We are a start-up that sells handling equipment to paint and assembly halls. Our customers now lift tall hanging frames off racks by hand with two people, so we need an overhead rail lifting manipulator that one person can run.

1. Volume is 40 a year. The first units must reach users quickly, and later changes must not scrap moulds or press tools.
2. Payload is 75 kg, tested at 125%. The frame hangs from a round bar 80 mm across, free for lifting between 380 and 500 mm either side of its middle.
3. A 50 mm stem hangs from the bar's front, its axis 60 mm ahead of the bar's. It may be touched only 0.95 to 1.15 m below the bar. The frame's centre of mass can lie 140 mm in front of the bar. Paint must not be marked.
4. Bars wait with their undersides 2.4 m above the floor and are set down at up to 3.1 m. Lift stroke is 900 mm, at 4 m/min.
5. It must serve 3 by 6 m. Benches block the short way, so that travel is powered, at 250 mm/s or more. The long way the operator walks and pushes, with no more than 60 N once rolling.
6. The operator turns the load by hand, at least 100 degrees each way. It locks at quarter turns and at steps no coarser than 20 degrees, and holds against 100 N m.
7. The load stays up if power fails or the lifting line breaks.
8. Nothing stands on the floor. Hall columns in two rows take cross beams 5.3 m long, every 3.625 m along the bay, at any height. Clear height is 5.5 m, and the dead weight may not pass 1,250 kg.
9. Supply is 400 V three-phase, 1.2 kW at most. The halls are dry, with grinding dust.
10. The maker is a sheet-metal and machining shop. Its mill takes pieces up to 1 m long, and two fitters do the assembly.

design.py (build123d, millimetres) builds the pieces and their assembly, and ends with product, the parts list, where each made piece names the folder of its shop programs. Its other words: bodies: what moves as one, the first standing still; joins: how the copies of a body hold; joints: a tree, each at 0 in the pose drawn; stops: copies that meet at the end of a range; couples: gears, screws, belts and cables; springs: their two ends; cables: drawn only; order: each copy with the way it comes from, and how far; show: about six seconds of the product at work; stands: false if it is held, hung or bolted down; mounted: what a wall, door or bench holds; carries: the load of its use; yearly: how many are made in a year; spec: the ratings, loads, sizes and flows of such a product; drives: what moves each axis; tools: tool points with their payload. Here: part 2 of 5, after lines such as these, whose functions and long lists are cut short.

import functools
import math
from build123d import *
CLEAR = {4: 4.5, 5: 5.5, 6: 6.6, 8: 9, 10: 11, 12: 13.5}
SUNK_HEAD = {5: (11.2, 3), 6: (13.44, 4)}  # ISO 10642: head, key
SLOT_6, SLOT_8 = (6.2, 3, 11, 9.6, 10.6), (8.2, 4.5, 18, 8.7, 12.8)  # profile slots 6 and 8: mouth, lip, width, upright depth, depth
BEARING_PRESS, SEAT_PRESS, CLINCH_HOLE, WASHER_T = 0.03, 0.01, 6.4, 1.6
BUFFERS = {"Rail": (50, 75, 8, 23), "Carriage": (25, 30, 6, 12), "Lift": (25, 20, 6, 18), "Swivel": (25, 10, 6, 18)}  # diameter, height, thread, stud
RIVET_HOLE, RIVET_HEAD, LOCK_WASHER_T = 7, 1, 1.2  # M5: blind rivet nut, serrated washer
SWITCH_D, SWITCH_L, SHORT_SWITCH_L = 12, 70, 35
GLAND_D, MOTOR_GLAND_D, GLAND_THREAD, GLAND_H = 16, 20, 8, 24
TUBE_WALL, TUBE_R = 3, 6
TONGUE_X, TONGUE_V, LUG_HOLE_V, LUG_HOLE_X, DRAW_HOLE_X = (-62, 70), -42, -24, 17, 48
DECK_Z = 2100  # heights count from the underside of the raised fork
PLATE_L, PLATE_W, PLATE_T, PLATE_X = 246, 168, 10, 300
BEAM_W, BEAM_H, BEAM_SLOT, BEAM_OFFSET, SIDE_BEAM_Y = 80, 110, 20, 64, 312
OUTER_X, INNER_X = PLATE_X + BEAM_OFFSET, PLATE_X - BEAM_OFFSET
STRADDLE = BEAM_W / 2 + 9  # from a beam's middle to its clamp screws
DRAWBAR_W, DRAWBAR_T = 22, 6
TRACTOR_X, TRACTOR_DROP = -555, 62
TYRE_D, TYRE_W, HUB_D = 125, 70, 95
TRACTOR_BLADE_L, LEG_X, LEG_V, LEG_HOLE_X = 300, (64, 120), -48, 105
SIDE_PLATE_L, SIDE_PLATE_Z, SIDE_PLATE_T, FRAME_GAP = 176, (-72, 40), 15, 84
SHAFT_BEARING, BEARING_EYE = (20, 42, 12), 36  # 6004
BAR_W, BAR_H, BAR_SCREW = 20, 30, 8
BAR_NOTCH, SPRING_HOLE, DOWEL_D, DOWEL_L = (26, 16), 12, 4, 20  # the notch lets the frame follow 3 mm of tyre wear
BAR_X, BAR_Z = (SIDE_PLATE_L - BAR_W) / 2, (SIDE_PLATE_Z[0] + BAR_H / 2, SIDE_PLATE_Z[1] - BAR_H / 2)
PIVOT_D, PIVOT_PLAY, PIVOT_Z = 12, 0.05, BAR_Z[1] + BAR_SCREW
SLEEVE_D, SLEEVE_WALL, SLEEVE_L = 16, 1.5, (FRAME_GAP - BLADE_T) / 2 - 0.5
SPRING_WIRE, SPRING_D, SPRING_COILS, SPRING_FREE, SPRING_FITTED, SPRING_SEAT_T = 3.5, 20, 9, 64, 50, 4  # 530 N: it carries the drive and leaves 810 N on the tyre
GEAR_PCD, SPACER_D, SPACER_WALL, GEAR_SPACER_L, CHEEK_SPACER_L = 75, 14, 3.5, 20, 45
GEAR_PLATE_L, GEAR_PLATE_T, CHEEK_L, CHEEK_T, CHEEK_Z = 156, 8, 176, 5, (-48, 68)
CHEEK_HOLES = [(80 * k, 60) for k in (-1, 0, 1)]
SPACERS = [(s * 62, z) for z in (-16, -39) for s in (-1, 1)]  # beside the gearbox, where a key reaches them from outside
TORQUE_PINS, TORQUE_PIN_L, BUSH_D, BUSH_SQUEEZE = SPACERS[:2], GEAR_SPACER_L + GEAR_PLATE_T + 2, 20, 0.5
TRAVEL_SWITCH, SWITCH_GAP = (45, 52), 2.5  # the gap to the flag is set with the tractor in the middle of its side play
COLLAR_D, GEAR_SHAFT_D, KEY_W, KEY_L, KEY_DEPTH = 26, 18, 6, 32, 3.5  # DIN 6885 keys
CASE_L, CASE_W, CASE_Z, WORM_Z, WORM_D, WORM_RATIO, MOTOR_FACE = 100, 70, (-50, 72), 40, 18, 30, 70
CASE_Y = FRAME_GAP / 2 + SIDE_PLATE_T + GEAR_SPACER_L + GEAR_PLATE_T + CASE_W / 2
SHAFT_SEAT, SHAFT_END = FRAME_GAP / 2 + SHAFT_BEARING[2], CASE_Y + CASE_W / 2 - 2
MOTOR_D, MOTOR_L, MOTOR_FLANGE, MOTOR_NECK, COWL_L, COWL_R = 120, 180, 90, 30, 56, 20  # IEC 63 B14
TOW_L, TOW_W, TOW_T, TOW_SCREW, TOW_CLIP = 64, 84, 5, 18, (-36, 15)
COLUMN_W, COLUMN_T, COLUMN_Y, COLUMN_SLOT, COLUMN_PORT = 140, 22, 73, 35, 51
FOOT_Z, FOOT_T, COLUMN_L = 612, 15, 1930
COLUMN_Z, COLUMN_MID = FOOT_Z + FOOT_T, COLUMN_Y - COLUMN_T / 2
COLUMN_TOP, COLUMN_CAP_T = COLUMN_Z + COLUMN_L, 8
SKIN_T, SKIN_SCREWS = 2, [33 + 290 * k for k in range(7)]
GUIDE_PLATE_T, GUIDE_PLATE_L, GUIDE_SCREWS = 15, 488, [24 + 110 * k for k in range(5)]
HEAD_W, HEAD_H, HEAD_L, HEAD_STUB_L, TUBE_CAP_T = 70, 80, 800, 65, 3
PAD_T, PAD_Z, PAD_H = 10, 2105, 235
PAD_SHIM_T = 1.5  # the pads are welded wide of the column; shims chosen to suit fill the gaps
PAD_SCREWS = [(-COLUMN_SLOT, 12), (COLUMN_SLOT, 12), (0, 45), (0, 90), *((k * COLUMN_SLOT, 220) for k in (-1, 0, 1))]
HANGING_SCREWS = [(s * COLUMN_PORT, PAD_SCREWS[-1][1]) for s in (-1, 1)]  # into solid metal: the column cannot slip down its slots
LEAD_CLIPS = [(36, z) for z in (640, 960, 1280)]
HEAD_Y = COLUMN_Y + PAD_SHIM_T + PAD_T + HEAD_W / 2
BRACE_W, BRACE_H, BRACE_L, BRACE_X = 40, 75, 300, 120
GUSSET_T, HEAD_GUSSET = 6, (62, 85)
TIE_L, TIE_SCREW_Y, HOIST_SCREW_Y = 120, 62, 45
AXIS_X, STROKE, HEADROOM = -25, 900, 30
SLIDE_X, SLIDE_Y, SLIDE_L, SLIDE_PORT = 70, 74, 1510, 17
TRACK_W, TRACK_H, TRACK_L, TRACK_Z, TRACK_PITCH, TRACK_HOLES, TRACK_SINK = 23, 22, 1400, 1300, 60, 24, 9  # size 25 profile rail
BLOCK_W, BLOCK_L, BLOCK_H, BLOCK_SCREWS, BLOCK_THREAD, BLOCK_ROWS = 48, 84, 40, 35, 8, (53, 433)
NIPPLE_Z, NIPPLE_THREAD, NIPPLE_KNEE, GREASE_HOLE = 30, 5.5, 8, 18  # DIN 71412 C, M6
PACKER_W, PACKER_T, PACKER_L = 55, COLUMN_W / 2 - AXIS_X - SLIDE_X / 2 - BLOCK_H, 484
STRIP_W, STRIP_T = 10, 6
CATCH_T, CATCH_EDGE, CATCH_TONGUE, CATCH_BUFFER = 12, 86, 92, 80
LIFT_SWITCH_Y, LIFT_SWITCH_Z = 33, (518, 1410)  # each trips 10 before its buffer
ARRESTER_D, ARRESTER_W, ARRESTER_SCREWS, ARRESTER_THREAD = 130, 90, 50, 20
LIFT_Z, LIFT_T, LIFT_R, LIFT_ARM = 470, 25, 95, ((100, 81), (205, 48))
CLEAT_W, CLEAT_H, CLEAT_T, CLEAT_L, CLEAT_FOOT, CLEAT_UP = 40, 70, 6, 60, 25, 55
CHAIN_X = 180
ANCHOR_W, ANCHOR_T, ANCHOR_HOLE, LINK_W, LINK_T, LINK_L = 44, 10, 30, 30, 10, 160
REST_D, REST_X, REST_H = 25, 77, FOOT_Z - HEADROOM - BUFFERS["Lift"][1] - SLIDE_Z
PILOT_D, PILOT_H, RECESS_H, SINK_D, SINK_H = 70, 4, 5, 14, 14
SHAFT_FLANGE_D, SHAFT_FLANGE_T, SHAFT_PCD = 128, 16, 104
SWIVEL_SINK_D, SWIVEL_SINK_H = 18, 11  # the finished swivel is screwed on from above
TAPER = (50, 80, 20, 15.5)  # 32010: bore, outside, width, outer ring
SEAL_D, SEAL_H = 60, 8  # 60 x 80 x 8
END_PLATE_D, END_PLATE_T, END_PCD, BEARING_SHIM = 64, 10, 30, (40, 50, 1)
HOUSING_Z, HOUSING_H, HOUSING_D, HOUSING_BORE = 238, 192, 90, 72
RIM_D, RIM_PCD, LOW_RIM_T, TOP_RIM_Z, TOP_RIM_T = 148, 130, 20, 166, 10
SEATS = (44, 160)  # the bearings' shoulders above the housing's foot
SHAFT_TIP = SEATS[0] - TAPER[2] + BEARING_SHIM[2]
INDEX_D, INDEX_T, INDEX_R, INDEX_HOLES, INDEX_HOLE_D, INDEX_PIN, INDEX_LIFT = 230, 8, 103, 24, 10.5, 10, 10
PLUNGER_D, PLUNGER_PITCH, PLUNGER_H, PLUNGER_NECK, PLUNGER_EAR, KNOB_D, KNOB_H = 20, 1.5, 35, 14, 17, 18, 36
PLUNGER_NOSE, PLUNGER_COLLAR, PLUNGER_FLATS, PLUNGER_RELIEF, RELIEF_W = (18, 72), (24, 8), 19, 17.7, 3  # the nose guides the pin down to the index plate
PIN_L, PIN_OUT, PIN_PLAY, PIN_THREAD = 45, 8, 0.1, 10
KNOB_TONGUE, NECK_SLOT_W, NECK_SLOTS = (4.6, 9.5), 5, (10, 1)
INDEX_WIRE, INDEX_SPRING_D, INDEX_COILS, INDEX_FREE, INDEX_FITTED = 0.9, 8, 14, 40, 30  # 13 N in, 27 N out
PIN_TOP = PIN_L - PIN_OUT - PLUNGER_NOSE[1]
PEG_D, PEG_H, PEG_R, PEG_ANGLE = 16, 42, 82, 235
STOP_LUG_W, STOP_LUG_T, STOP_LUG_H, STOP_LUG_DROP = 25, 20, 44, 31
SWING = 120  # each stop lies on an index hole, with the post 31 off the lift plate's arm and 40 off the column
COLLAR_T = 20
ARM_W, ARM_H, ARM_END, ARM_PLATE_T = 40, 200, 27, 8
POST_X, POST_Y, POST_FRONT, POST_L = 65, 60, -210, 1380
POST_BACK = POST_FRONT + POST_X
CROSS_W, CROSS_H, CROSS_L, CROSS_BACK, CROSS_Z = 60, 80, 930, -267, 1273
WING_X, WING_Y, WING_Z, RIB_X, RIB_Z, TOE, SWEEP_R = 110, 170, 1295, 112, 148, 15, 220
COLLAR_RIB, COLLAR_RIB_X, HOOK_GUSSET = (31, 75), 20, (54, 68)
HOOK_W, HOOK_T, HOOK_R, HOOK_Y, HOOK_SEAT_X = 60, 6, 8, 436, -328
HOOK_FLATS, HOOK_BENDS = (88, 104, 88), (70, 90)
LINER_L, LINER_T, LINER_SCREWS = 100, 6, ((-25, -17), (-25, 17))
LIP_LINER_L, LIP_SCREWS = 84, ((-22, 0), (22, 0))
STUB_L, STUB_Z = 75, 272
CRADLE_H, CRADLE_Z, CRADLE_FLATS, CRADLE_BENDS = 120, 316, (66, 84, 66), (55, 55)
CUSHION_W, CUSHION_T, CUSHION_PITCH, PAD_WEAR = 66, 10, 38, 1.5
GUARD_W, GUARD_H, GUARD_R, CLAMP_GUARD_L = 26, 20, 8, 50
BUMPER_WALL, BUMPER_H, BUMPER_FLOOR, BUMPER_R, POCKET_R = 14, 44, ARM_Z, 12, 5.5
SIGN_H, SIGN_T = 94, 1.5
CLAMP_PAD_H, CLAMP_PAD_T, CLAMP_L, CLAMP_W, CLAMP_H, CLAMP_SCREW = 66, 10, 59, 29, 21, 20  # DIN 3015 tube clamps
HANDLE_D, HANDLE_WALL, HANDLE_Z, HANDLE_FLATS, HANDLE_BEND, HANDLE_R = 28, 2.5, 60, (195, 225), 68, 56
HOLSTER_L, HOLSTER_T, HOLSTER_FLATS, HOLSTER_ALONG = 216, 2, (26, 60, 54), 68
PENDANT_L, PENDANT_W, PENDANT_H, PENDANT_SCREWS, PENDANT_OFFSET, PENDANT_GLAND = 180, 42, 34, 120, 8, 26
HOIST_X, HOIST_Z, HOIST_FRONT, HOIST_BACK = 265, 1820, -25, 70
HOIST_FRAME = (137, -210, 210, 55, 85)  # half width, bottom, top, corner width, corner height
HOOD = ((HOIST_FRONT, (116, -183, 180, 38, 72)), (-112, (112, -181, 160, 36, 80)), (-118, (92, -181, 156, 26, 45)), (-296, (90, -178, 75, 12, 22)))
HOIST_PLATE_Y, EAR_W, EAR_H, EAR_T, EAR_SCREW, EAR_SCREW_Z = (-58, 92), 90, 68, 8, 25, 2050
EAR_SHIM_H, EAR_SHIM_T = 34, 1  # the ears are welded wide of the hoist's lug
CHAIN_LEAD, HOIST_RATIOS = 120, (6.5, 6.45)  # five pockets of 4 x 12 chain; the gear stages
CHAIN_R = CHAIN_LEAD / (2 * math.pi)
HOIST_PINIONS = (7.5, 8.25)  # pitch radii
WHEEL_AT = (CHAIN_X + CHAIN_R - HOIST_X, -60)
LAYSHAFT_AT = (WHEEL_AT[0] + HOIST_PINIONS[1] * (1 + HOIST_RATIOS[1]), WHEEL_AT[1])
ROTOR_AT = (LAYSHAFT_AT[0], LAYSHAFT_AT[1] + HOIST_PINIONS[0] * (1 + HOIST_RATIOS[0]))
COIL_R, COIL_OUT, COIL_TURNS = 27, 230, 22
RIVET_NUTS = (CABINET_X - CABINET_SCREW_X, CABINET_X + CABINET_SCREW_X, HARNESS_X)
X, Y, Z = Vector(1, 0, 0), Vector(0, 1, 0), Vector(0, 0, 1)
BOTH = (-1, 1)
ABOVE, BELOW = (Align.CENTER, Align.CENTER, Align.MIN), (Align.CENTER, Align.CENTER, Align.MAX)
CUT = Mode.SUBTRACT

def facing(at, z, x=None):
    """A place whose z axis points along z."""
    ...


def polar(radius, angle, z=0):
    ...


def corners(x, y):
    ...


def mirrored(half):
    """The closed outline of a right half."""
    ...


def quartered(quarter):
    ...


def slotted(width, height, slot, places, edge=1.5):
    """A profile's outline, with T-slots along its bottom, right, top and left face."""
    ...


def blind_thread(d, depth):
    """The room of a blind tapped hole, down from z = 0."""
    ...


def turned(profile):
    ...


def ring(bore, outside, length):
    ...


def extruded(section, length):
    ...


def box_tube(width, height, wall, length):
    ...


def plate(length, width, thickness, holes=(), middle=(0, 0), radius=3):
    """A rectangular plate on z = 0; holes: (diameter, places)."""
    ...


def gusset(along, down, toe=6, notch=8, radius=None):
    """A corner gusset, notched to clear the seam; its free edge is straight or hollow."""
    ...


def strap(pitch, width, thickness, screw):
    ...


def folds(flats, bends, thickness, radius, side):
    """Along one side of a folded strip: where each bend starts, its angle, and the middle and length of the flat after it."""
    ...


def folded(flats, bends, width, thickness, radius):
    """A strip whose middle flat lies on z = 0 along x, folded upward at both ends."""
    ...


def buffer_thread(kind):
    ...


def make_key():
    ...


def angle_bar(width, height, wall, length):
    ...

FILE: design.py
def make_drawbar():
    return strap(-PLATE_X - DRAW_HOLE_X - TRACTOR_X - LEG_HOLE_X, DRAWBAR_W, DRAWBAR_T, 8)


# ================================================================ tractors
GEAR_SCREWS = [tuple(polar(GEAR_PCD / 2, 45 + 90 * k))[:2] for k in range(4)]
BAR_HOLES = [(x, z + dz) for z in BAR_Z for x, dz in corners(BAR_X, BAR_SCREW)]
DOWELS = [(s * BAR_X, BAR_Z[0]) for s in BOTH]


def make_tractor_side():
    holes = [(CLEAR[6], BAR_HOLES), (6, SPACERS), (DOWEL_D, DOWELS)]
    with BuildPart() as side:
        add(plate(SIDE_PLATE_L, SIDE_PLATE_Z[1] - SIDE_PLATE_Z[0], SIDE_PLATE_T, holes, (0, sum(SIDE_PLATE_Z) / 2)))
        with Locations((0, 0, SIDE_PLATE_T)):
            CounterBoreHole(BEARING_EYE / 2, SHAFT_BEARING[1] / 2, SHAFT_BEARING[2])  # H7
        chamfer(side.edges().filter_by(GeomType.CIRCLE).group_by(Axis.Z)[-1].sort_by(SortBy.RADIUS)[-1], 0.5)
    return side.part


def frame_bar(hole):
    with BuildPart() as bar:
        Box(BAR_W, FRAME_GAP, BAR_H)
        Hole(hole / 2)
        with Locations(*(facing((0, s * FRAME_GAP / 2, z), s * Y) for s, z in corners(1, BAR_SCREW))):
            add(blind_thread(6, 12), mode=CUT)
    return bar.part


def make_tie_bar():
    with BuildPart() as bar:
        add(frame_bar(SINK_D))
        with Locations((0, 0, BAR_H / 2)):
            Box(BAR_W, *BAR_NOTCH, align=BELOW, mode=CUT)
        with Locations(*(facing((0, s * FRAME_GAP / 2, 0), s * Y) for s in BOTH)):
            Hole(DOWEL_D / 2, DOWEL_L / 2 + 1)
    return bar.part


def make_pressure_bar():
    with BuildPart() as bar:
        add(frame_bar(SPRING_HOLE))
        with Locations(*((0, s * TOW_SCREW, BAR_H / 2) for s in BOTH)):
            add(blind_thread(5, 10), mode=CUT)
    return bar.part


def make_pivot_pin():
    with BuildPart() as pin:
        Cylinder((PIVOT_D - PIVOT_PLAY) / 2, FRAME_GAP)
        chamfer(pin.edges().filter_by(GeomType.CIRCLE), 0.5)
        with Locations(*(facing((0, 0, s * FRAME_GAP / 2), s * Z) for s in BOTH)):
            add(blind_thread(6, 12), mode=CUT)
    return pin.part


def make_pivot_sleeve():
    return ring(SLEEVE_D - 2 * SLEEVE_WALL, SLEEVE_D, SLEEVE_L)


def make_pressure_spring():
    return ring(SPRING_D - 2 * SPRING_WIRE, SPRING_D, SPRING_FITTED)


def make_motor_spacer():
    return ring(SPACER_D - 2 * SPACER_WALL, SPACER_D, TORQUE_PIN_L)


def make_torque_bush():
    return ring(SPACER_D, BUSH_D, TORQUE_PIN_L)


def make_cheek_spacer():
    return ring(SPACER_D - 2 * SPACER_WALL, SPACER_D, CHEEK_SPACER_L)


def make_motor_plate():
    holes = [(CLEAR[6], GEAR_SCREWS), (BUSH_D - BUSH_SQUEEZE, TORQUE_PINS), (BEARING_EYE, [(0, 0)])]
    with BuildPart() as piece:
        add(plate(GEAR_PLATE_L, CHEEK_Z[1] - CHEEK_Z[0], GEAR_PLATE_T, holes, (0, sum(CHEEK_Z) / 2)))
        with BuildSketch():
            with Locations(*((s * MOTOR_FACE, WORM_Z) for s in BOTH)):
                RectangleRounded(24, 2 * WORM_Z, 6)  # clears the motor's flange
        extrude(amount=GEAR_PLATE_T, mode=CUT)
    return piece.part


def make_cheek_plate():
    switches = [(s * TRAVEL_SWITCH[0], TRAVEL_SWITCH[1]) for s in BOTH]
    return plate(CHEEK_L, CHEEK_Z[1] - CHEEK_Z[0], CHEEK_T, [(CLEAR[6], SPACERS), (SWITCH_D + 0.5, switches), (5, CHEEK_HOLES)], (0, sum(CHEEK_Z) / 2))


def drive_shaft_profiles(stock=0):
    """The long side and the short side of the collar, each from its end; stock: what is left on the seats for grinding."""
    seat, tail, collar, shoulder = (SHAFT_BEARING[0] + SEAT_PRESS) / 2 + stock, GEAR_SHAFT_D / 2 - 0.01, COLLAR_D / 2, CASE_Y - CASE_W / 2
    return ([(tail - 1, SHAFT_END), (tail, SHAFT_END - 1), (tail, shoulder), (seat - 0.3, shoulder), (seat, shoulder - 1), (seat, -TYRE_W / 2), (collar, -TYRE_W / 2)],
            [(seat - 0.5, -SHAFT_SEAT), (seat, 1 - SHAFT_SEAT), (seat, -FRAME_GAP / 2), (collar, -FRAME_GAP / 2)])


KEY_SEATS = ((0, SHAFT_BEARING[0] / 2 - KEY_DEPTH), (SHAFT_END + 1.8 - KEY_L / 2, GEAR_SHAFT_D / 2 - KEY_DEPTH))  # along the shaft, floor


def make_drive_shaft():
    long, short = drive_shaft_profiles()
    with BuildPart() as shaft:
        add(turned([(0, SHAFT_END), *long, *reversed(short), (0, -SHAFT_SEAT)]))
        with Locations(*(facing((0, floor, z), Y, Z) for z, floor in KEY_SEATS)):
            add(make_key(), mode=CUT)
        with Locations(facing((0, KEY_SEATS[1][1], SHAFT_END), Y, Z)):
            add(make_key(), mode=CUT)  # the outer keyway runs out at the end
        with Locations((0, 0, SHAFT_END)):
            add(blind_thread(6, 14), mode=CUT)
    return shaft.part


SHAFT_RING = (SHAFT_BEARING[0] + 0.2, COLLAR_D, (FRAME_GAP - TYRE_W) / 2 - 0.4)


def make_shaft_ring():
    return ring(*SHAFT_RING)


def keyed_bore(d, length):
    with BuildPart() as bore:
        Cylinder(d / 2, length)
        Box(KEY_W, d / 2 + 2.8, length, align=(Align.CENTER, Align.MIN, Align.CENTER))
    return bore.part


def make_drive_hub():
    with BuildPart() as hub:
        Cylinder(HUB_D / 2, TYRE_W)
        with Locations((0, 0, 6), (0, 0, -TYRE_W / 2)):
            add(ring(40, HUB_D - 12, TYRE_W / 2 - 6), mode=CUT)
        add(keyed_bore(SHAFT_BEARING[0] + 2 * SEAT_PRESS, TYRE_W), mode=CUT)
    return hub.part


def make_drive_tyre():
    with BuildPart() as tyre:
        Cylinder(TYRE_D / 2, TYRE_W)
        fillet(tyre.edges().filter_by(GeomType.CIRCLE), 4)
        Hole(HUB_D / 2)
    return tyre.part


OUTPUT_BEARING, MOTOR_BEARING = (30, 55, 9), (12, 32, 10)
STATOR_D, STATOR_BORE, STATOR_L, STATOR_AT = 96, 58, 64, 40
MOTOR_BEARINGS = (-MOTOR_FACE - 44, -MOTOR_FACE + 34, 4, MOTOR_L - COWL_L - 10)  # along the rotor


def make_gear_case():
    with BuildPart() as case:
        with BuildSketch(Plane.XZ):
            with Locations((0, sum(CASE_Z) / 2)):
                RectangleRounded(CASE_L, CASE_Z[1] - CASE_Z[0], 8)
        extrude(amount=CASE_W / 2, both=True)
        with BuildSketch(*(Plane.XZ.offset(s * CASE_W / 2) for s in BOTH)):  # sunk panels round the bearing bosses
            with Locations((0, sum(CASE_Z) / 2)):
                RectangleRounded(CASE_L - 12, CASE_Z[1] - CASE_Z[0] - 12, 5)
            Circle(43.5, mode=CUT)
            with Locations(*((x, sum(CASE_Z) / 2 + z) for x, z in corners(38, 49))):
                Circle(8, mode=CUT)
                Circle(3.3)
            Circle(30)
        extrude(amount=4, both=True, mode=CUT)
        with Locations(*((0, 9 * k, z) for k in range(-2, 3) for z in CASE_Z)):
            Box(CASE_L, 5, 8, mode=CUT)  # cooling ribs
        with Locations(facing((-MOTOR_FACE, 0, WORM_Z), X)):
            Cylinder(MOTOR_FLANGE / 2, 8, align=ABOVE)
            Cylinder(27, MOTOR_FACE - CASE_L / 2 + 2, align=ABOVE)
            with Locations(*GEAR_SCREWS):
                Cylinder(4.2, 13, align=ABOVE)  # the motor's screws
            Cylinder(MOTOR_BEARING[1] / 2, MOTOR_FACE + 45, align=ABOVE, mode=CUT)
        with Locations(facing((0, 0, 0), Y)):
            Cylinder(34, 36, mode=CUT)
            Cylinder(OUTPUT_BEARING[1] / 2, CASE_W, mode=CUT)
        with Locations(*(facing((x, s * CASE_W / 2, z), s * Y) for s in BOTH for x, z in GEAR_SCREWS)):
            Hole(3, 10)
    return case.part


def make_worm_wheel():
    with BuildPart() as wheel:
        Cylinder(WORM_Z - WORM_D / 2 - 0.3, 22)
        Cylinder(OUTPUT_BEARING[0] / 2, CASE_W)
        add(keyed_bore(GEAR_SHAFT_D, CASE_W), mode=CUT)
    return wheel.part


MOTOR_GLAND = (0, MOTOR_D / 2 + 14, MOTOR_NECK - 10)


def make_motor_housing():
    body = MOTOR_L - COWL_L
    with BuildPart() as housing:
        add(turned([(0, 0), (MOTOR_FLANGE / 2, 0), (MOTOR_FLANGE / 2, 10), (MOTOR_D / 2 - 8, MOTOR_NECK - 8), (MOTOR_D / 2 - 8, body), (0, body)]))
        with BuildSketch(Plane.XY.offset(MOTOR_NECK)):
            with PolarLocations(MOTOR_D / 2 - 5, 30):
                Rectangle(10, 3)
        extrude(amount=body - MOTOR_NECK)
        with Locations((0, MOTOR_D / 2 + 8, MOTOR_NECK + 42)):
            Box(70, 50, 70)  # terminal box
            with Locations((0, 22, 0)):
                Box(73, 10, 73)  # its lid
        with Locations(MOTOR_GLAND):
            Cylinder(MOTOR_GLAND_D / 2, 18, align=ABOVE)
        with Locations((0, 0, MOTOR_NECK - 4)):
            Cylinder(STATOR_D / 2, body - MOTOR_NECK - 6, align=ABOVE, mode=CUT)
        Hole(MOTOR_BEARING[1] / 2)
    return housing.part


def make_stator(bore, outside, length):
    with BuildPart() as stator:
        add(ring(bore, outside, length))
        with Locations((0, 0, -8)):
            add(ring(bore + 4, outside - 10, length + 16))  # end windings
    return stator.part


def make_motor_rotor():
    with BuildPart() as rotor:
        with Locations((0, 0, MOTOR_BEARINGS[0])):
            Cylinder(MOTOR_BEARING[0] / 2, MOTOR_L - 6 - MOTOR_BEARINGS[0], align=ABOVE)
        with Locations((0, 0, -MOTOR_FACE)):
            Cylinder(WORM_D / 2, 40)  # the worm
        with Locations((0, 0, STATOR_AT)):
            Cylinder(STATOR_BORE / 2 - 0.3, STATOR_L, align=ABOVE)
        with Locations((0, 0, MOTOR_L - 13)):
            with PolarLocations(22, 7):
                Box(38, 2, 14)  # the fan
    return rotor.part


def make_spring_brake():
    return turned([(6.1, 0), (42, 0), (42, 5), (36, 5), (36, 11), (42, 11), (42, 32), (6.1, 32)])


def make_fan_cowl():
    r = MOTOR_D / 2
    with BuildPart() as cowl:
        Cylinder(r, COWL_L, align=ABOVE)
        fillet(cowl.edges().group_by(Axis.Z)[-1], COWL_R)
        offset(amount=-1.2, openings=cowl.faces().sort_by(Axis.Z)[0])
        with BuildSketch(Plane.XY.offset(COWL_L)):
            with GridLocations(1, 10, 1, 7):
                Rectangle(MOTOR_D, 6)
            Circle(r - COWL_R - 1, mode=Mode.INTERSECT)
            Rectangle(4, MOTOR_D, mode=CUT)
        extrude(amount=-2, mode=CUT)
        with Locations(*(facing(polar(r - 0.5, 90 * k, 7), polar(1, 90 * k)) for k in range(4))):
            add(turned([(0, 0), (3.5, 0), (3.5, 2), (2, 3), (0, 3)]))  # its screws' heads
    return cowl.part


def make_towing_plate():
    holes = [(SPRING_HOLE, [(0, 0)]), (CLEAR[5], [(0, s * TOW_SCREW) for s in BOTH]), (5, [TOW_CLIP])]
    return plate(TOW_L, TOW_W, TOW_T, holes, ((BAR_W - TOW_L) / 2, 12), 8)


# ================================================================ column head
def make_head_tube():
    with BuildPart() as tube:
        add(box_tube(HEAD_W, HEAD_H, TUBE_WALL, HEAD_L))
        with Locations(*(facing((0, HEAD_H / 2, HEAD_L / 2 + x), Y) for x in RIVET_NUTS)):
            Hole(RIVET_HOLE / 2, TUBE_WALL)
    return tube.part


def make_head_stub():
    return box_tube(HEAD_W, HEAD_H, TUBE_WALL, HEAD_STUB_L)


def make_head_tube_cap():
    return plate(HEAD_W, HEAD_H, TUBE_CAP_T, radius=TUBE_R)


def make_head_brace():
    return box_tube(BRACE_W, BRACE_H, TUBE_WALL, BRACE_L)


def make_head_brace_cap():
    return plate(BRACE_W, BRACE_H, TUBE_CAP_T, radius=TUBE_R)


def pad_plate(thickness):
    return plate(COLUMN_W, PAD_H, thickness, [(CLEAR[6], PAD_SCREWS), (CLEAR[8], HANGING_SCREWS)], (0, PAD_H / 2))


def make_head_pad():
    return pad_plate(PAD_T)


def make_pad_shim():
    return pad_plate(PAD_SHIM_T)


def make_head_gusset():
    return gusset(*HEAD_GUSSET)


def make_head_tie():
    return plate(TIE_L, 2 * HEAD_Y - HEAD_W, PLATE_T, [(CLEAR[8], corners(BEAM_SLOT, TIE_SCREW_Y) + corners(STRADDLE, HOIST_SCREW_Y))])


# ================================================================ fixed column, up from its foot plate
BLOCK_HOLES = [(u, row + v) for row in BLOCK_ROWS for u, v in corners(BLOCK_SCREWS / 2, BLOCK_SCREWS / 2)]
GREASE_HOLES = [(0, row - s * (BLOCK_L / 2 + NIPPLE_KNEE)) for s, row in zip(BOTH, BLOCK_ROWS)]  # a grease gun reaches each block's nipple from outside
UPPER_SKIN_SCREWS = [z for z in SKIN_SCREWS if z > GUIDE_PLATE_L]


def column_section():
    back, floor, front = COLUMN_T / 2 - 2, SLOT_6[-1] + 2 - COLUMN_T / 2, 2 - COLUMN_T / 2
    cell = mirrored([(8, floor), (8, front), (COLUMN_SLOT - 8, front), (COLUMN_SLOT - 8, floor), (COLUMN_PORT - 7, floor), (COLUMN_PORT - 7, back)])
    return slotted(COLUMN_W, COLUMN_T, SLOT_6, ((-COLUMN_SLOT, 0, COLUMN_SLOT), (0,), (), (0,))), cell


def make_column_profile():
    with BuildPart() as profile:
        add(extruded(column_section(), COLUMN_L))
        with Locations(*(facing((s * COLUMN_PORT, 0, z), way) for s in BOTH for z, way in ((0, -Z), (COLUMN_L, Z)))):
            add(blind_thread(6, 14), mode=CUT)
        with Locations(*(facing((u, 0, PAD_Z + v - COLUMN_Z), Y) for u, v in HANGING_SCREWS)):
            Cylinder(4, COLUMN_T, mode=CUT)
    return profile.part


def side_plate(low, high, thickness, rows, holes=()):
    screws = [(s * COLUMN_MID, z) for z in rows for s in BOTH]
    return plate(2 * COLUMN_Y, high - low, thickness, [(CLEAR[6], screws), *holes], (0, (low + high) / 2), 2)


def make_long_side_plate():
    return side_plate(0, COLUMN_L, SKIN_T, SKIN_SCREWS)


def make_short_side_plate():
    holes = [(SWITCH_D + 0.5, [(LIFT_SWITCH_Y, z) for z in LIFT_SWITCH_Z]), (CLINCH_HOLE, LEAD_CLIPS)]
    return side_plate(GUIDE_PLATE_L + 1, COLUMN_L, SKIN_T, UPPER_SKIN_SCREWS, holes)


def make_guide_plate():
    return side_plate(0, GUIDE_PLATE_L, GUIDE_PLATE_T, GUIDE_SCREWS, [(CLEAR[6], BLOCK_HOLES), (GREASE_HOLE, GREASE_HOLES)])


def make_guide_packer():
    return plate(PACKER_W, PACKER_L, PACKER_T, [(CLEAR[6], BLOCK_HOLES), (GREASE_HOLE, GREASE_HOLES)], (0, GUIDE_PLATE_L - PACKER_L / 2), 0)


def make_column_foot():
    with BuildPart() as foot:
        add(plate(COLUMN_W + SKIN_T + GUIDE_PLATE_T, 2 * COLUMN_Y, FOOT_T, middle=((GUIDE_PLATE_T - SKIN_T) / 2, 0), radius=2))
        with BuildSketch():
            with Locations((AXIS_X, 0)):
                RectangleRounded(SLIDE_X + 6, SLIDE_Y + 6, 4)
            with Locations((AXIS_X + SLIDE_X / 2, 0)):
                RectangleRounded(2 * TRACK_H + 4, TRACK_W + 6, 4)
        extrude(amount=FOOT_T, mode=CUT)
        with Locations(*((x, y, FOOT_T) for x, y in corners(COLUMN_PORT, COLUMN_MID))):
            CounterSinkHole(CLEAR[6] / 2, SUNK_HEAD[6][0] / 2, counter_sink_angle=90)
    return foot.part


def make_column_cap():
    holes = [(CLEAR[6], corners(COLUMN_PORT, COLUMN_MID)), (CLEAR[10], [(s * ARRESTER_SCREWS / 2, 0) for s in BOTH])]
    return plate(COLUMN_W + 2 * SKIN_T, 2 * COLUMN_Y, COLUMN_CAP_T, holes)


def make_load_arrester():
    with BuildPart() as arrester:
        with Locations(facing((0, 0, -ARRESTER_D / 2 - 15), Y)):
            Cylinder(ARRESTER_D / 2, ARRESTER_W)
        fillet(arrester.edges().filter_by(GeomType.CIRCLE), 10)
        Box(ARRESTER_SCREWS + 24, 36, 40, align=BELOW)
        with Locations((AXIS_X, 0, -ARRESTER_D - 25)):
            Cylinder(9, 30, align=ABOVE)  # the rope's mouth
        with GridLocations(ARRESTER_SCREWS, 1, 2, 1):
            Hole(5, ARRESTER_THREAD)
    return arrester.part


# ================================================================ sliding member
def slide_section():
    """A cross-shaped cell, whose arm toward the guide rail ends at the wall behind the rail's slot, and a cell in each corner."""
    pair, face, arm, skin, cell = (-SLIDE_PORT, SLIDE_PORT), SLIDE_X / 2, 9, 2.5, 4
    cross = [(min(u, face - SLOT_6[-1] - 2 * skin), v) for u, v in quartered([(face - skin, arm), (arm, arm), (arm, SLIDE_Y / 2 - skin)])]
    cells = [[(x + s, y + t) for s, t in quartered([(cell, cell)])] for x, y in corners(face - skin - cell, SLIDE_Y / 2 - skin - cell)]
    return slotted(SLIDE_X, SLIDE_Y, SLOT_6, (pair, (0,), pair, pair), 1), cross, *cells


def make_sliding_member():
    with BuildPart() as member:
        add(extruded(slide_section(), SLIDE_L))
        with Locations(*(facing((x, y, z), way) for x, y in corners(SLIDE_PORT, SLIDE_PORT) for z, way in ((0, -Z), (SLIDE_L, Z)))):
            add(blind_thread(8, 22), mode=CUT)
    return member.part


TRACK_SCREWS = [((k - (TRACK_HOLES - 1) / 2) * TRACK_PITCH, 0) for k in range(TRACK_HOLES)]
NIPPLE_SEAT = facing((BLOCK_L / 2, 0, NIPPLE_Z), X, Z)


def make_nut_strip():
    return plate(TRACK_L, STRIP_W, STRIP_T, [(6, TRACK_SCREWS)], radius=0)


def track_bar(length, play):
    w, waist, h = TRACK_W / 2 + play, 8.3 + play, TRACK_H
    with BuildPart() as bar:
        with BuildSketch(Plane.YZ):
            Polygon(*mirrored([(w, -play), (w, 0.45 * h), (waist, 0.58 * h), (waist, 0.68 * h), (w, 0.8 * h), (w, 0.95 * h + play), (w - 0.05 * h, h + play)]), align=None)
        extrude(amount=length / 2, both=True)
    return bar.part


def make_guide_rail():
    with BuildPart() as rail:
        add(track_bar(TRACK_L, 0))
        with Locations(*((x, y, TRACK_H) for x, y in TRACK_SCREWS)):
            CounterBoreHole(3.5, 5.5, TRACK_SINK, TRACK_H)
    return rail.part


def make_guide_block():
    with BuildPart() as block:
        with Locations((0, 0, 5.5)):
            Box(58, BLOCK_W, BLOCK_H - 5.5, align=ABOVE)
            Box(BLOCK_L, BLOCK_W - 1.5, BLOCK_H - 7, align=ABOVE)  # end caps and wipers
        add(track_bar(BLOCK_L, 0.05), mode=CUT)
        with Locations(*((x, y, BLOCK_H) for x, y in corners(BLOCK_SCREWS / 2, BLOCK_SCREWS / 2))):
            Hole(3, BLOCK_THREAD)
        with Locations(NIPPLE_SEAT):
            Hole(3, NIPPLE_THREAD + 2)
    return block.part


def make_catch_plate():
    with BuildPart() as catch:
        with BuildSketch() as outline:
            half = [(-SLIDE_X / 2, 42), (CATCH_EDGE, 42), (CATCH_EDGE, 15), (CATCH_TONGUE, 15)]
            Polygon(*((x, -y) for x, y in half), *reversed(half), align=None)
            fillet(outline.vertices(), 3)
            with Locations(*corners(SLIDE_PORT, SLIDE_PORT)):
                Circle(CLEAR[8] / 2, mode=CUT)
            Circle(6, mode=CUT)
            with Locations((CATCH_BUFFER, 0)):
                Circle(3, mode=CUT)
        extrude(amount=CATCH_T)
    return catch.part


def make_cleat():
    with BuildPart() as cleat:
        add(angle_bar(CLEAT_W, CLEAT_H, CLEAT_T, CLEAT_L))
        for s in BOTH:
            with Locations((s * SLIDE_PORT, CLEAT_FOOT, CLEAT_T), facing((s * SLIDE_PORT, CLEAT_T, CLEAT_UP), Y)):
                Hole(CLEAR[6] / 2, CLEAT_T)
    return cleat.part


CLEATS = [Rot(0, 0, turn) * Pos(0, out / 2) for turn, out in ((0, SLIDE_Y), (90, SLIDE_X), (180, SLIDE_Y))]
PLUNGER_AT = polar(INDEX_R, -90)
SWIVEL_SCREWS = [tuple(polar(SHAFT_PCD / 2, 30 + 60 * k))[:2] for k in range(6)]
STOP_LUGS = [Rot(0, 0, PEG_ANGLE + s * SWING) * Pos(PEG_R, s * (PEG_D / 2 + BUFFERS["Swivel"][1] + STOP_LUG_T / 2)) * Rot(0, 0, 90 + 90 * s) for s in BOTH]


def make_lift_plate():
    with BuildPart() as lift:
        with BuildSketch() as outline:
            with BuildLine():
                ThreePointArc((0, LIFT_R), (-LIFT_R, 0), (0, -LIFT_R))
                Polyline((0, -LIFT_R), *((x, -y) for x, y in LIFT_ARM), *reversed(LIFT_ARM), (0, LIFT_R))
            make_face()
            with Locations(PLUNGER_AT):
                Circle(PLUNGER_EAR)
            with Locations(STOP_LUGS[0].position):
                Circle(STOP_LUG_T + 1)
            fillet(outline.vertices().filter_by_position(Axis.X, LIFT_R, 3 * LIFT_R), 8)
        extrude(amount=LIFT_T)
        Cylinder(PILOT_D / 2, RECESS_H, align=ABOVE, mode=CUT)
        with Locations(*(facing((x, y, 0), -Z) for x, y in corners(SLIDE_PORT, SLIDE_PORT))):
            CounterBoreHole(CLEAR[8] / 2, SINK_D / 2, SINK_H)
        with Locations(*((x, y, LIFT_T) for x, y in SWIVEL_SCREWS)):
            CounterBoreHole(CLEAR[10] / 2, SWIVEL_SINK_D / 2, SWIVEL_SINK_H)
        with Locations(*(at * Pos(s * SLIDE_PORT, CLEAT_FOOT) for at in CLEATS for s in BOTH)):
            Hole(3)
        with Locations(PLUNGER_AT):
            Hole(PLUNGER_D / 2)
    return lift.part


def make_anchor_lug():
    with BuildPart() as lug:
        with BuildSketch():
            Rectangle(ANCHOR_W, ANCHOR_HOLE, align=(Align.CENTER, Align.MIN))
            with Locations((0, ANCHOR_HOLE)):
                Circle(ANCHOR_W / 2)
                Circle(CLEAR[12] / 2, mode=CUT)
        extrude(amount=ANCHOR_T)
    return lug.part


def make_anchor_link():
    return strap(LINK_L, LINK_W, LINK_T, 12)


def make_buffer_post():
    with BuildPart() as post:
        Cylinder(REST_D / 2, REST_H, align=ABOVE)
        with Locations((0, 0, REST_H)):
            add(buffer_thread("Lift"), mode=CUT)
    return post.part


# ================================================================ swivel, up from the housing's foot
SHAFT_TOP = LIFT_Z - HOUSING_Z
END_SCREWS = [tuple(polar(END_PCD / 2, 90 * k))[:2] for k in range(4)]
# The lower cone sits only lightly, so that the end plate can draw it up to the shims. Each ground round: diameter, from, to
SHAFT_ROUNDS = ((TAPER[0] + SEAT_PRESS, SHAFT_TIP, SEATS[0] + 2), (TAPER[0] + BEARING_PRESS, SEATS[1] - 2, SEATS[1] + TAPER[2]),
                (SEAL_D, SEATS[1] + TAPER[2], SHAFT_TOP - SHAFT_FLANGE_T - 3))
WAIST_D, WAIST = TAPER[0] - 0.4, (SHAFT_ROUNDS[0][2], SHAFT_ROUNDS[1][1])


def swivel_shaft_profiles(stock=0):
    """The stem from its tip, and the flange from its pilot; stock: what is left on the rounds for grinding."""
    light, tight, seal = (d / 2 + stock for d, _, _ in SHAFT_ROUNDS)
    flange, pilot = SHAFT_FLANGE_D / 2, PILOT_D / 2 - 0.02
    shoulder, under = SEATS[1] + TAPER[2], SHAFT_TOP - SHAFT_FLANGE_T
    return ([(TAPER[0] / 2 - 0.5, SHAFT_TIP), (light, SHAFT_TIP + 1.5), (light, SEATS[1] - 3), (tight, SEATS[1] - 2),
             (tight, shoulder), (SEAL_D / 2 - 1, shoulder), (seal, shoulder + 2), (seal, under - 3), (SEAL_D / 2 + 3, under), (flange - 1, under), (flange, under + 1)],
            [(pilot - 1, SHAFT_TOP + PILOT_H), (pilot, SHAFT_TOP + PILOT_H - 1), (pilot, SHAFT_TOP), (flange - 1, SHAFT_TOP), (flange, SHAFT_TOP - 1)])


def make_swivel_shaft():
    stem, flange = swivel_shaft_profiles()
    with BuildPart() as shaft:
        add(turned([(0, SHAFT_TIP), *stem, *reversed(flange), (0, SHAFT_TOP + PILOT_H)]))
        with Locations((0, 0, WAIST[0])):
            add(ring(WAIST_D, SEAL_D, WAIST[1] - WAIST[0]), mode=CUT)
        with Locations(*(facing((x, y, SHAFT_TIP), -Z) for x, y in END_SCREWS)):
            add(blind_thread(8, 16), mode=CUT)
        with Locations(*((x, y, SHAFT_TOP) for x, y in SWIVEL_SCREWS)):
            Hole(5)
    return shaft.part


def end_plate_profile():
    r = END_PLATE_D / 2
    return [(r - 0.5, END_PLATE_T), (r, END_PLATE_T - 0.5), (r, 0)]


def make_end_plate():
    with BuildPart() as end:
        add(turned([(0, END_PLATE_T), *end_plate_profile(), (0, 0)]))
        with Locations(*END_SCREWS):
            Hole(CLEAR[8] / 2)
    return end.part


def rim_profile(low, high):
    r = RIM_D / 2
    return [(r - 1, low), (r, low + 1), (r, high - 1), (r - 1, high)]


def make_swivel_housing():
    body, seat, bore = HOUSING_D / 2, (TAPER[1] - BEARING_PRESS) / 2, HOUSING_BORE / 2
    with BuildPart() as housing:
        add(turned([(seat + 1, 0), *rim_profile(0, LOW_RIM_T), (body, LOW_RIM_T), (body, TOP_RIM_Z), *rim_profile(TOP_RIM_Z, TOP_RIM_Z + TOP_RIM_T),
                    (body, TOP_RIM_Z + TOP_RIM_T), (body, HOUSING_H - 1), (body - 1, HOUSING_H), (seat + 1, HOUSING_H), (seat, HOUSING_H - 1),
                    (seat, SEATS[1]), (bore, SEATS[1]), (bore, SEATS[0]), (seat, SEATS[0]), (seat, 1)]))
        with PolarLocations(RIM_PCD / 2, 6, 30):
            Hole(CLEAR[8] / 2)
    return housing.part


def make_taper_cup():
    outside, width = TAPER[1] / 2, TAPER[3]
    return turned([(outside - 6, 0), (outside - 1, 0), (outside, 1), (outside, width), (outside - 2, width)])


def make_taper_cone():
    bore, outside, width, cup = TAPER[0] / 2, TAPER[1] / 2, TAPER[2], TAPER[3]
    lean = math.degrees(math.atan(4 / cup))
    with BuildPart() as cone:
        add(turned([(bore, 0), (bore + 4, 0), (bore + 8.4, width - 3), (bore + 9.5, width - 3), (bore + 9.5, width), (bore + 1, width), (bore, width - 1)]))
        with Locations(*(Rot(0, 0, 20 * k) * Pos(outside - 6, 0) * Rot(0, lean, 0) * Pos(-3.03, 0, 8) for k in range(18))):
            Cylinder(3, 13)
    return cone.part

def make_shaft_seal(bore, outside, width):
    lip, rim = bore / 2 - 0.5, outside / 2  # the sprung lip is smaller than its shaft
    return turned([(rim, 0), (rim, width), (lip + 1.5, width), (lip, 3), (lip, 2), (lip + 3, 1.5), (lip + 3.5, width - 2), (rim - 2, width - 2), (rim - 2, 0)])


def make_index_plate():
    with BuildPart() as disc:
        add(ring(HOUSING_D + 0.4, INDEX_D, INDEX_T))
        with PolarLocations(INDEX_R, INDEX_HOLES):
            Hole(INDEX_HOLE_D / 2)
        with PolarLocations(RIM_PCD / 2, 6, 30):
            Hole(4)
        with Locations(polar(PEG_R, PEG_ANGLE)):
            Hole(CLEAR[8] / 2)
    return disc.part


def make_stop_peg():
    with BuildPart() as peg:
        Cylinder(PEG_D / 2, PEG_H, align=ABOVE)
        with Locations(facing((0, 0, 0), -Z)):
            add(blind_thread(8, 14), mode=CUT)
    return peg.part


def make_stop_lug():
    with BuildPart() as lug:
        Box(STOP_LUG_W, STOP_LUG_T, STOP_LUG_H, align=BELOW)
        with Locations(facing((0, 0, -STOP_LUG_DROP), Y)):
            Hole(BUFFERS["Swivel"][2] / 2)
    return lug.part


def plunger_profiles():
    """Nose, thread and collar from below, and the neck from above."""
    nose, tip, collar, top = PLUNGER_NOSE[0] / 2, -PLUNGER_NOSE[1], PLUNGER_COLLAR[0] / 2, PLUNGER_COLLAR[1]
    return ([(nose - 0.5, tip), (nose, tip + 0.5), (nose, -LIFT_T - 1), (PLUNGER_D / 2, -LIFT_T), (PLUNGER_D / 2, 0), (collar, 0)],
            [(PLUNGER_NECK / 2 - 0.5, PLUNGER_H), (PLUNGER_NECK / 2, PLUNGER_H - 0.5), (PLUNGER_NECK / 2, top), (collar - 1, top), (collar, top - 1)])


PLUNGER_BORES = ((INDEX_PIN, PIN_TOP + INDEX_LIFT), (INDEX_SPRING_D + 0.5, PIN_TOP + INDEX_FITTED), (6, PLUNGER_H))  # for pin, spring and rod: diameter, up to


def make_plunger_body():
    lower, upper = plunger_profiles()
    with BuildPart() as body:
        add(turned([(0, -PLUNGER_NOSE[1]), *lower, *reversed(upper), (0, PLUNGER_H)]))
        with Locations((0, 0, -RELIEF_W)):
            add(ring(PLUNGER_RELIEF, PLUNGER_COLLAR[0], RELIEF_W), mode=CUT)
        with GridLocations(2 * PLUNGER_FLATS, 1, 2, 1):
            Box(PLUNGER_FLATS, PLUNGER_COLLAR[0], PLUNGER_H, align=ABOVE, mode=CUT)
        for d, z in PLUNGER_BORES:
            with Locations((0, 0, z)):
                Cylinder(d / 2, z + PLUNGER_NOSE[1], align=BELOW, mode=CUT)
        with Locations((0, 0, PLUNGER_H)):
            Box(KNOB_D, NECK_SLOT_W, NECK_SLOTS[0], align=BELOW, mode=CUT)
            Box(NECK_SLOT_W, KNOB_D, NECK_SLOTS[1], align=BELOW, mode=CUT)
    return body.part


def make_index_pin():
    with BuildPart() as pin:
        Cylinder((INDEX_PIN - PIN_PLAY) / 2, PIN_L, align=BELOW)
        chamfer(pin.edges().group_by(Axis.Z)[0], 1)
        add(blind_thread(5, PIN_THREAD + 2), mode=CUT)
    return pin.part


def make_index_spring():
    return ring(INDEX_SPRING_D - 2 * INDEX_WIRE, INDEX_SPRING_D, INDEX_FITTED)


def make_index_knob():
    with BuildPart() as knob:
        Cylinder(KNOB_D / 2, KNOB_H, align=ABOVE)  # its upper half is knurled
        chamfer(knob.edges().group_by(Axis.Z)[-1], 1.5)
        with BuildSketch():
            Circle(KNOB_D / 2)
            Circle(PLUNGER_BORES[2][0] / 2, mode=CUT)
            Rectangle(2 * KNOB_D, KNOB_TONGUE[0], mode=Mode.INTERSECT)
        extrude(amount=-KNOB_TONGUE[1])
        with Locations(facing((0, 0, 0), -Z)):
            add(blind_thread(5, PIN_THREAD + 2), mode=CUT)
    return knob.part


# ================================================================ fork
def collar_profile():
    pilot = TAPER[1] / 2 - 0.05
    return [(pilot - 1, PILOT_H), (pilot, PILOT_H - 1), (pilot, 0), *reversed(rim_profile(-COLLAR_T, 0))]


def make_fork_collar():
    with BuildPart() as collar:
        add(turned([(0, PILOT_H), *collar_profile(), (0, -COLLAR_T)]))
        with PolarLocations(RIM_PCD / 2, 6, 30):
            Hole(CLEAR[8] / 2)
    return collar.part


def make_fork_arm():
    return box_tube(ARM_W, ARM_H, TUBE_WALL, ARM_END - POST_BACK)


def make_arm_plate():
    return plate(POST_Y, ARM_H, ARM_PLATE_T, radius=2)


def make_collar_rib():
    return gusset(*COLLAR_RIB)


def make_post():
    return box_tube(POST_X, POST_Y, TUBE_WALL, POST_L)


def make_post_cap():
    return plate(POST_X, POST_Y, TUBE_CAP_T, radius=TUBE_R)


def make_upper_stub():
    return box_tube(CROSS_W, CROSS_H, TUBE_WALL, POST_FRONT - CROSS_BACK)


def make_lower_stub():
    return box_tube(CROSS_W, CROSS_H, TUBE_WALL, STUB_L)


def make_crossbeam():
    return box_tube(CROSS_W, CROSS_H, TUBE_WALL, CROSS_L)


def make_crossbeam_cap():
    return plate(CROSS_W, CROSS_H, TUBE_CAP_T, radius=TUBE_R)


def make_side_gusset():
    return gusset(WING_X, WING_Y, TOE, radius=SWEEP_R)


def make_post_rib():
    return gusset(RIB_X, RIB_Z, TOE, 26, SWEEP_R)


def make_hook_gusset():
    return gusset(*HOOK_GUSSET)


HOOK_LEGS = [middle for s in BOTH for _, _, middle, _ in folds(HOOK_FLATS, HOOK_BENDS, HOOK_T, HOOK_R, s)]


def make_hook():
    with BuildPart() as hook:
        add(folded(HOOK_FLATS, HOOK_BENDS, HOOK_W, HOOK_T, HOOK_R))
        with Locations(*LINER_SCREWS, *(leg * Pos(at) for leg in HOOK_LEGS for at in LIP_SCREWS)):
            Hole(2.5, HOOK_T)
    return hook.part


def sunk_pad(length, width, thickness, screws):
    with BuildPart() as pad:
        add(plate(length, width, thickness))
        with Locations(*((x, y, thickness) for x, y in screws)):
            CounterSinkHole(CLEAR[5] / 2, SUNK_HEAD[5][0] / 2 + PAD_WEAR, counter_sink_angle=90)
    return pad.part


CUSHION_SCREWS = [(0, k * CUSHION_PITCH) for k in (-1, 0, 1)]
CRADLE_FACES = [Location(), *(middle for s in BOTH for _, _, middle, _ in folds(CRADLE_FLATS, CRADLE_BENDS, HOOK_T, HOOK_R, s))]


def make_hook_liner():
    return sunk_pad(LINER_L, HOOK_W - 4, LINER_T, LINER_SCREWS)


def make_lip_liner():
    return sunk_pad(LIP_LINER_L, HOOK_W - 4, LINER_T, LIP_SCREWS)


def make_cradle():
    with BuildPart() as cradle:
        add(folded(CRADLE_FLATS, CRADLE_BENDS, CRADLE_H, HOOK_T, HOOK_R))
        with Locations(*(face * Pos(at) for face in CRADLE_FACES for at in CUSHION_SCREWS)):
            Hole(2.5, HOOK_T)
    return cradle.part


def make_cradle_pad():
    return sunk_pad(CUSHION_W, CRADLE_H, CUSHION_T, CUSHION_SCREWS)


def make_cradle_guard():
    wing = (CRADLE_FACES[2] * Pos(CRADLE_FLATS[2] / 2 - 6, 0, (HOOK_T + CUSHION_T) / 2)).position
    height = (HOOK_T + CUSHION_T) / 2
    knee = wing.X - (wing.Z - height) / math.tan(math.radians(CRADLE_BENDS[1]))
    with BuildPart() as guard:
        with BuildSketch():
            with BuildLine():
                FilletPolyline((-wing.X, wing.Z), (-knee, height), (knee, height), (wing.X, wing.Z), radius=30)
                offset(amount=GUARD_W / 2)
            make_face()
        extrude(amount=GUARD_H, dir=Z)
        fillet(guard.edges().group_by(Axis.Z)[-1], GUARD_R)
    return guard.part


def make_clamp_guard():
    with BuildPart() as guard:
        add(plate(CLAMP_GUARD_L, POST_Y, GUARD_H, radius=BUMPER_R))
        fillet(guard.edges().group_by(Axis.Z)[-1], GUARD_R)
    return guard.part


BUMPER_L = ARM_END + ARM_PLATE_T - POST_FRONT + BUMPER_WALL


def bumper_pocket():
    with BuildSketch(mode=Mode.PRIVATE) as pocket:
        with Locations((BUMPER_WALL, 0)):
            RectangleRounded(BUMPER_L, POST_Y, POCKET_R)
    return pocket.sketch


def make_bumper():
    with BuildPart() as bumper:
        with BuildSketch():
            RectangleRounded(BUMPER_L, POST_Y + 2 * BUMPER_WALL, BUMPER_WALL - 1)
        extrude(amount=BUMPER_H)
        fillet(bumper.edges().group_by(Axis.Z)[0], BUMPER_R)
        with BuildSketch(Plane.XY.offset(BUMPER_FLOOR)):
            add(bumper_pocket())
        extrude(amount=BUMPER_H, mode=CUT)
    return bumper.part


def make_warning_plate():
    return plate(BUMPER_L - BUMPER_WALL, SIGN_H, SIGN_T)


def make_clamp_pad():
    return plate(POST_Y, CLAMP_PAD_H, CLAMP_PAD_T, [(6, corners(POST_Y / 4, CLAMP_SCREW))], radius=2)


def make_tube_clamp_half():
    with BuildPart() as half:
        with Locations((0, 0, 0.5)):
            Box(CLAMP_W, CLAMP_L, CLAMP_H - 0.5, align=ABOVE)
        with Locations(facing((0, 0, 0), X)):
            Hole(HANDLE_D / 2)
        with GridLocations(1, 2 * CLAMP_SCREW, 1, 2):
            Hole(CLEAR[6] / 2)
    return half.part


GRIP_LEG = Pos(HANDLE_FLATS[0], HANDLE_R) * Rot(0, 0, HANDLE_BEND) * Pos(0, -HANDLE_R)  # where the handle's rising leg starts


def make_handle():
    with BuildPart() as handle:
        with BuildLine() as path:
            first = Line((0, 0), (HANDLE_FLATS[0], 0))
            bend = JernArc(first @ 1, first % 1, HANDLE_R, HANDLE_BEND)
            PolarLine(bend @ 1, HANDLE_FLATS[1], HANDLE_BEND)
        with BuildSketch(Plane.YZ):
            Circle(HANDLE_D / 2)
            Circle(HANDLE_D / 2 - HANDLE_WALL, mode=CUT)
        sweep(path=path.line)
    return handle.part


def make_handle_plug():
    with BuildPart() as plug:
        Cylinder(HANDLE_D / 2, 7, align=ABOVE)
        fillet(plug.edges().group_by(Axis.Z)[-1], 6)
        Cylinder(HANDLE_D / 2 - HANDLE_WALL + 0.25, 14, align=BELOW)
        chamfer(plug.edges().group_by(Axis.Z)[0], 1)
    return plug.part


def make_holster():
    with BuildPart() as holster:
        add(folded(HOLSTER_FLATS, (90, 90), HOLSTER_L, HOLSTER_T, HOLSTER_T))
        with Locations(*((PENDANT_OFFSET, s * PENDANT_SCREWS / 2) for s in BOTH)):
            Hole(CLEAR[5] / 2, HOLSTER_T)
    return holster.part


def make_holster_foot():
    high = HOLSTER_FLATS[0] + 3
    with BuildPart() as foot:
        add(plate(HOLSTER_FLATS[1] + 4 * HOLSTER_T, high, HOLSTER_T, middle=(0, high / 2), radius=4))
        with BuildSketch():
            with Locations((-PENDANT_OFFSET, high)):
                SlotCenterToCenter(2 * (high - HOLSTER_T) - PENDANT_H, GLAND_D, rotation=90)  # for the pendant's gland
        extrude(amount=HOLSTER_T, mode=CUT)
    return foot.part


def make_holster_top():
    side, low, high = HOLSTER_FLATS[1] / 2 + 2 * HOLSTER_T, HOLSTER_FLATS[0] + 2 * HOLSTER_T - 1, HOLSTER_FLATS[2] + 2 * HOLSTER_T
    clear = HANDLE_D / 2 + HOLSTER_T - side
    with BuildPart() as end:
        with BuildSketch() as outline:
            Polygon((-side, 0), (side, 0), (side, high), (clear, high), (clear, low), (-side, low), align=None)
            fillet(outline.vertices(), 4)
        extrude(amount=HOLSTER_T)
    return end.part


def make_pendant():
    with BuildPart() as pendant:
        add(plate(PENDANT_W, PENDANT_L, PENDANT_H, radius=8))
        fillet(pendant.edges().group_by(Axis.Z)[-1], 4)
        with GridLocations(1, PENDANT_SCREWS, 1, 2):
            Hole(2.5, 8)
        with Locations(facing((0, PENDANT_L / 2, PENDANT_H / 2), Y)):
            Cone(7.5, 5, PENDANT_GLAND, align=ABOVE)
    return pendant.part


def make_push_button():
    return turned([(0, 0), (11, 0), (11, 4), (8, 4), (8, 7), (0, 7)])


def make_stop_button():
    with BuildPart() as button:
        add(turned([(0, 0), (9, 0), (9, 9), (15, 9), (15, 18), (0, 18)]))
        fillet(button.edges().group_by(Axis.Z)[-1], 5)
    return button.part


# ================================================================ hoist: shafts along y
HOIST_WALLS = ((HOIST_FRONT, -15), (14, 24), (60, HOIST_BACK))
HOIST_STATOR, HOIST_STATOR_Y = (70, 120, 90), -70
LOAD_BEARING = (20, 42, 10)
HOIST_CABLE = (70, 50)
HOIST_LEADS = {"hoist power": HOIST_CABLE, "hoist control": (40, 68), "low switch": (-72, 40), "high switch": (-50, 66)}  # their glands and ways through the frame


def make_hoist_plate():
    return plate(TIE_L, HOIST_PLATE_Y[1] - HOIST_PLATE_Y[0], PLATE_T, [(CLEAR[8], corners(STRADDLE, HOIST_SCREW_Y))], (0, sum(HOIST_PLATE_Y) / 2))


def make_hoist_ear():
    return plate(EAR_W, EAR_H, EAR_T, [(CLEAR[10], [(s * EAR_SCREW, EAR_SCREW_Z - DECK_Z) for s in BOTH])], (0, -EAR_H / 2))


def make_ear_shim():
    return plate(EAR_W, EAR_SHIM_H, EAR_SHIM_T, [(CLEAR[10], [(s * EAR_SCREW, 0) for s in BOTH])])


def across(y, at=(0, 0)):
    """A plane across the hoist at y, facing its front."""
    return Plane((at[0], y, at[1]), X, -Y)


def octagon(size, wall=0):
    half, low, high, corner_x, corner_z = size
    half, low, high = half - wall, low + wall, high - wall
    return mirrored([(half - corner_x, low), (half, low + corner_z), (half, high - corner_z), (half - corner_x, high)])


def make_hoist_frame():
    low = HOIST_FRAME[1]
    with BuildPart() as frame:
        with BuildSketch(across(HOIST_BACK)) as outline:
            Polygon(*octagon(HOIST_FRAME), align=None)
            fillet(outline.vertices(), 25)
            with Locations((INNER_X - HOIST_X, EAR_SCREW_Z - HOIST_Z - 10)):
                RectangleRounded(EAR_W, 56, 8)  # suspension lug
        extrude(amount=HOIST_BACK - HOIST_FRONT)
        with Locations((CHAIN_X - HOIST_X, 0, low - 10)):
            Cylinder(22, 55, align=ABOVE)  # chain mouth
        with Locations((15, 42, low)):
            Box(100, 34, 8, mode=CUT)  # rating plate's recess
        for (_, front), (back, _) in zip(HOIST_WALLS, HOIST_WALLS[1:]):  # chain locker and gear case
            with BuildSketch(across(back)):
                Polygon(*octagon(HOIST_FRAME, 8), align=None)
            extrude(amount=back - front, mode=CUT)
        for at, d, depth in ((WHEEL_AT, LOAD_BEARING[1], 95), (ROTOR_AT, MOTOR_BEARING[1], 95), (LAYSHAFT_AT, MOTOR_BEARING[1], 56),
                             *((at, 30 if at == HOIST_CABLE else 12, 95) for at in HOIST_LEADS.values())):
            with Locations(across(HOIST_BACK, at)):
                Cylinder(d / 2, depth, align=ABOVE, mode=CUT)
        with Locations((CHAIN_X - HOIST_X, 0, low), (COIL_OUT - HOIST_X, 0, low)):
            Cylinder(8, 100, mode=CUT)
        with Locations(*(across(y, (INNER_X - HOIST_X + s * EAR_SCREW, EAR_SCREW_Z - HOIST_Z)) for s in BOTH for y in (HOIST_FRONT, HOIST_BACK))):
            Hole(5, 20)
    return frame.part


def hood_body(wall):
    with BuildPart() as body:
        for y, size in HOOD:
            with BuildSketch(across(y + wall * (y < HOIST_FRONT))) as section:
                Polygon(*octagon(size, wall), align=None)
                fillet(section.vertices(), 10)
        loft(ruled=True)
    return body.part


def make_hoist_hood():
    with BuildPart() as hood:
        add(hood_body(0))
        fillet(hood.edges().group_by(Axis.Y)[0], 5)
        with Locations(*((12 * k, -150, HOOD[0][1][1] + 0.5) for k in range(-5, 6))):
            Box(4, 220, 8)  # cooling ribs
        for side in BOTH:
            for k in range(2, 8):  # and ribs along the lower bevels of its wide part
                start, end = (Vector(side * (half - corner_x * (1 - k / 8)), y, low + corner_z * k / 8) for y, (half, low, _, corner_x, corner_z) in HOOD[:2])
                with Locations(facing((start + end) / 2, end - start)):
                    Cylinder(2.5, (end - start).length - 6)
        add(hood_body(4), mode=CUT)
    return hood.part


def make_hoist_brake_cover():
    with BuildPart() as cover:
        with BuildSketch(across(HOIST_BACK, (-8, 0))):
            RectangleRounded(190, 180, 25)
        extrude(amount=-62)
        offset(amount=-3, openings=cover.faces().sort_by(Axis.Y)[0])
        for name, at in HOIST_LEADS.items():
            with Locations(across(HOIST_BACK + 62, at)):
                Cylinder(10, 20, align=BELOW)  # gland
                Cylinder(2.4 if "switch" in name else 4.2, 50, mode=CUT)
    return cover.part


def make_hoist_motor_case():
    r, seat = HOIST_STATOR[1] / 2, MOTOR_BEARING[1] / 2
    with BuildPart() as case:
        add(turned([(r, 0), (r + 4, 0), (r + 4, 165), (seat, 165), (seat, 155), (r, 155)]))
        with PolarLocations(r + 7, 16, 11.25):
            Box(8, 3, 165, align=ABOVE)
    return case.part


def stepped(*steps):
    """A hoist shaft: (radius, front y, back y) for each step; it is placed with its z along y."""
    with BuildPart() as shaft:
        for radius, front, back in steps:
            with Locations((0, 0, front)):
                Cylinder(radius, back - front, align=ABOVE)
    return shaft.part


def make_hoist_rotor():
    return stepped((6, -190, 120), (HOIST_STATOR[0] / 2 - 0.3, HOIST_STATOR_Y - HOIST_STATOR[2], HOIST_STATOR_Y), (HOIST_PINIONS[0], 45, 58))


def make_hoist_clutch():
    return turned([(6, 0), (28, 0), (28, 6), (24, 6), (24, 9), (28, 9), (28, 15), (14, 15), (14, 24), (6, 24)])


def make_hoist_layshaft():
    return stepped((6, 14, HOIST_BACK - 1), (HOIST_PINIONS[1], 25, 44), (HOIST_PINIONS[0] * HOIST_RATIOS[0] - 0.3, 46, 57))


def make_hoist_chain_wheel():
    with BuildPart() as wheel:
        add(stepped((10, HOIST_FRONT + 1, HOIST_BACK - 1), (HOIST_PINIONS[1] * HOIST_RATIOS[1] - 0.3, 26, 43), (CHAIN_R + 5, -11, 11)))
        with Locations((0, 0, -4.5)):
            add(ring(2 * CHAIN_R - 8, 60, 9), mode=CUT)
        with PolarLocations(CHAIN_R + 4, 5):
            Box(12, 20, 15, mode=CUT)  # link pockets
    return wheel.part


def make_chain_guide():
    with BuildPart() as guide:
        add(ring(2 * CHAIN_R + 16, 2 * CHAIN_R + 32, HOIST_WALLS[1][0] - HOIST_WALLS[0][1]))
        split(bisect_by=Plane.XZ, keep=Keep.BOTTOM)
    return guide.part
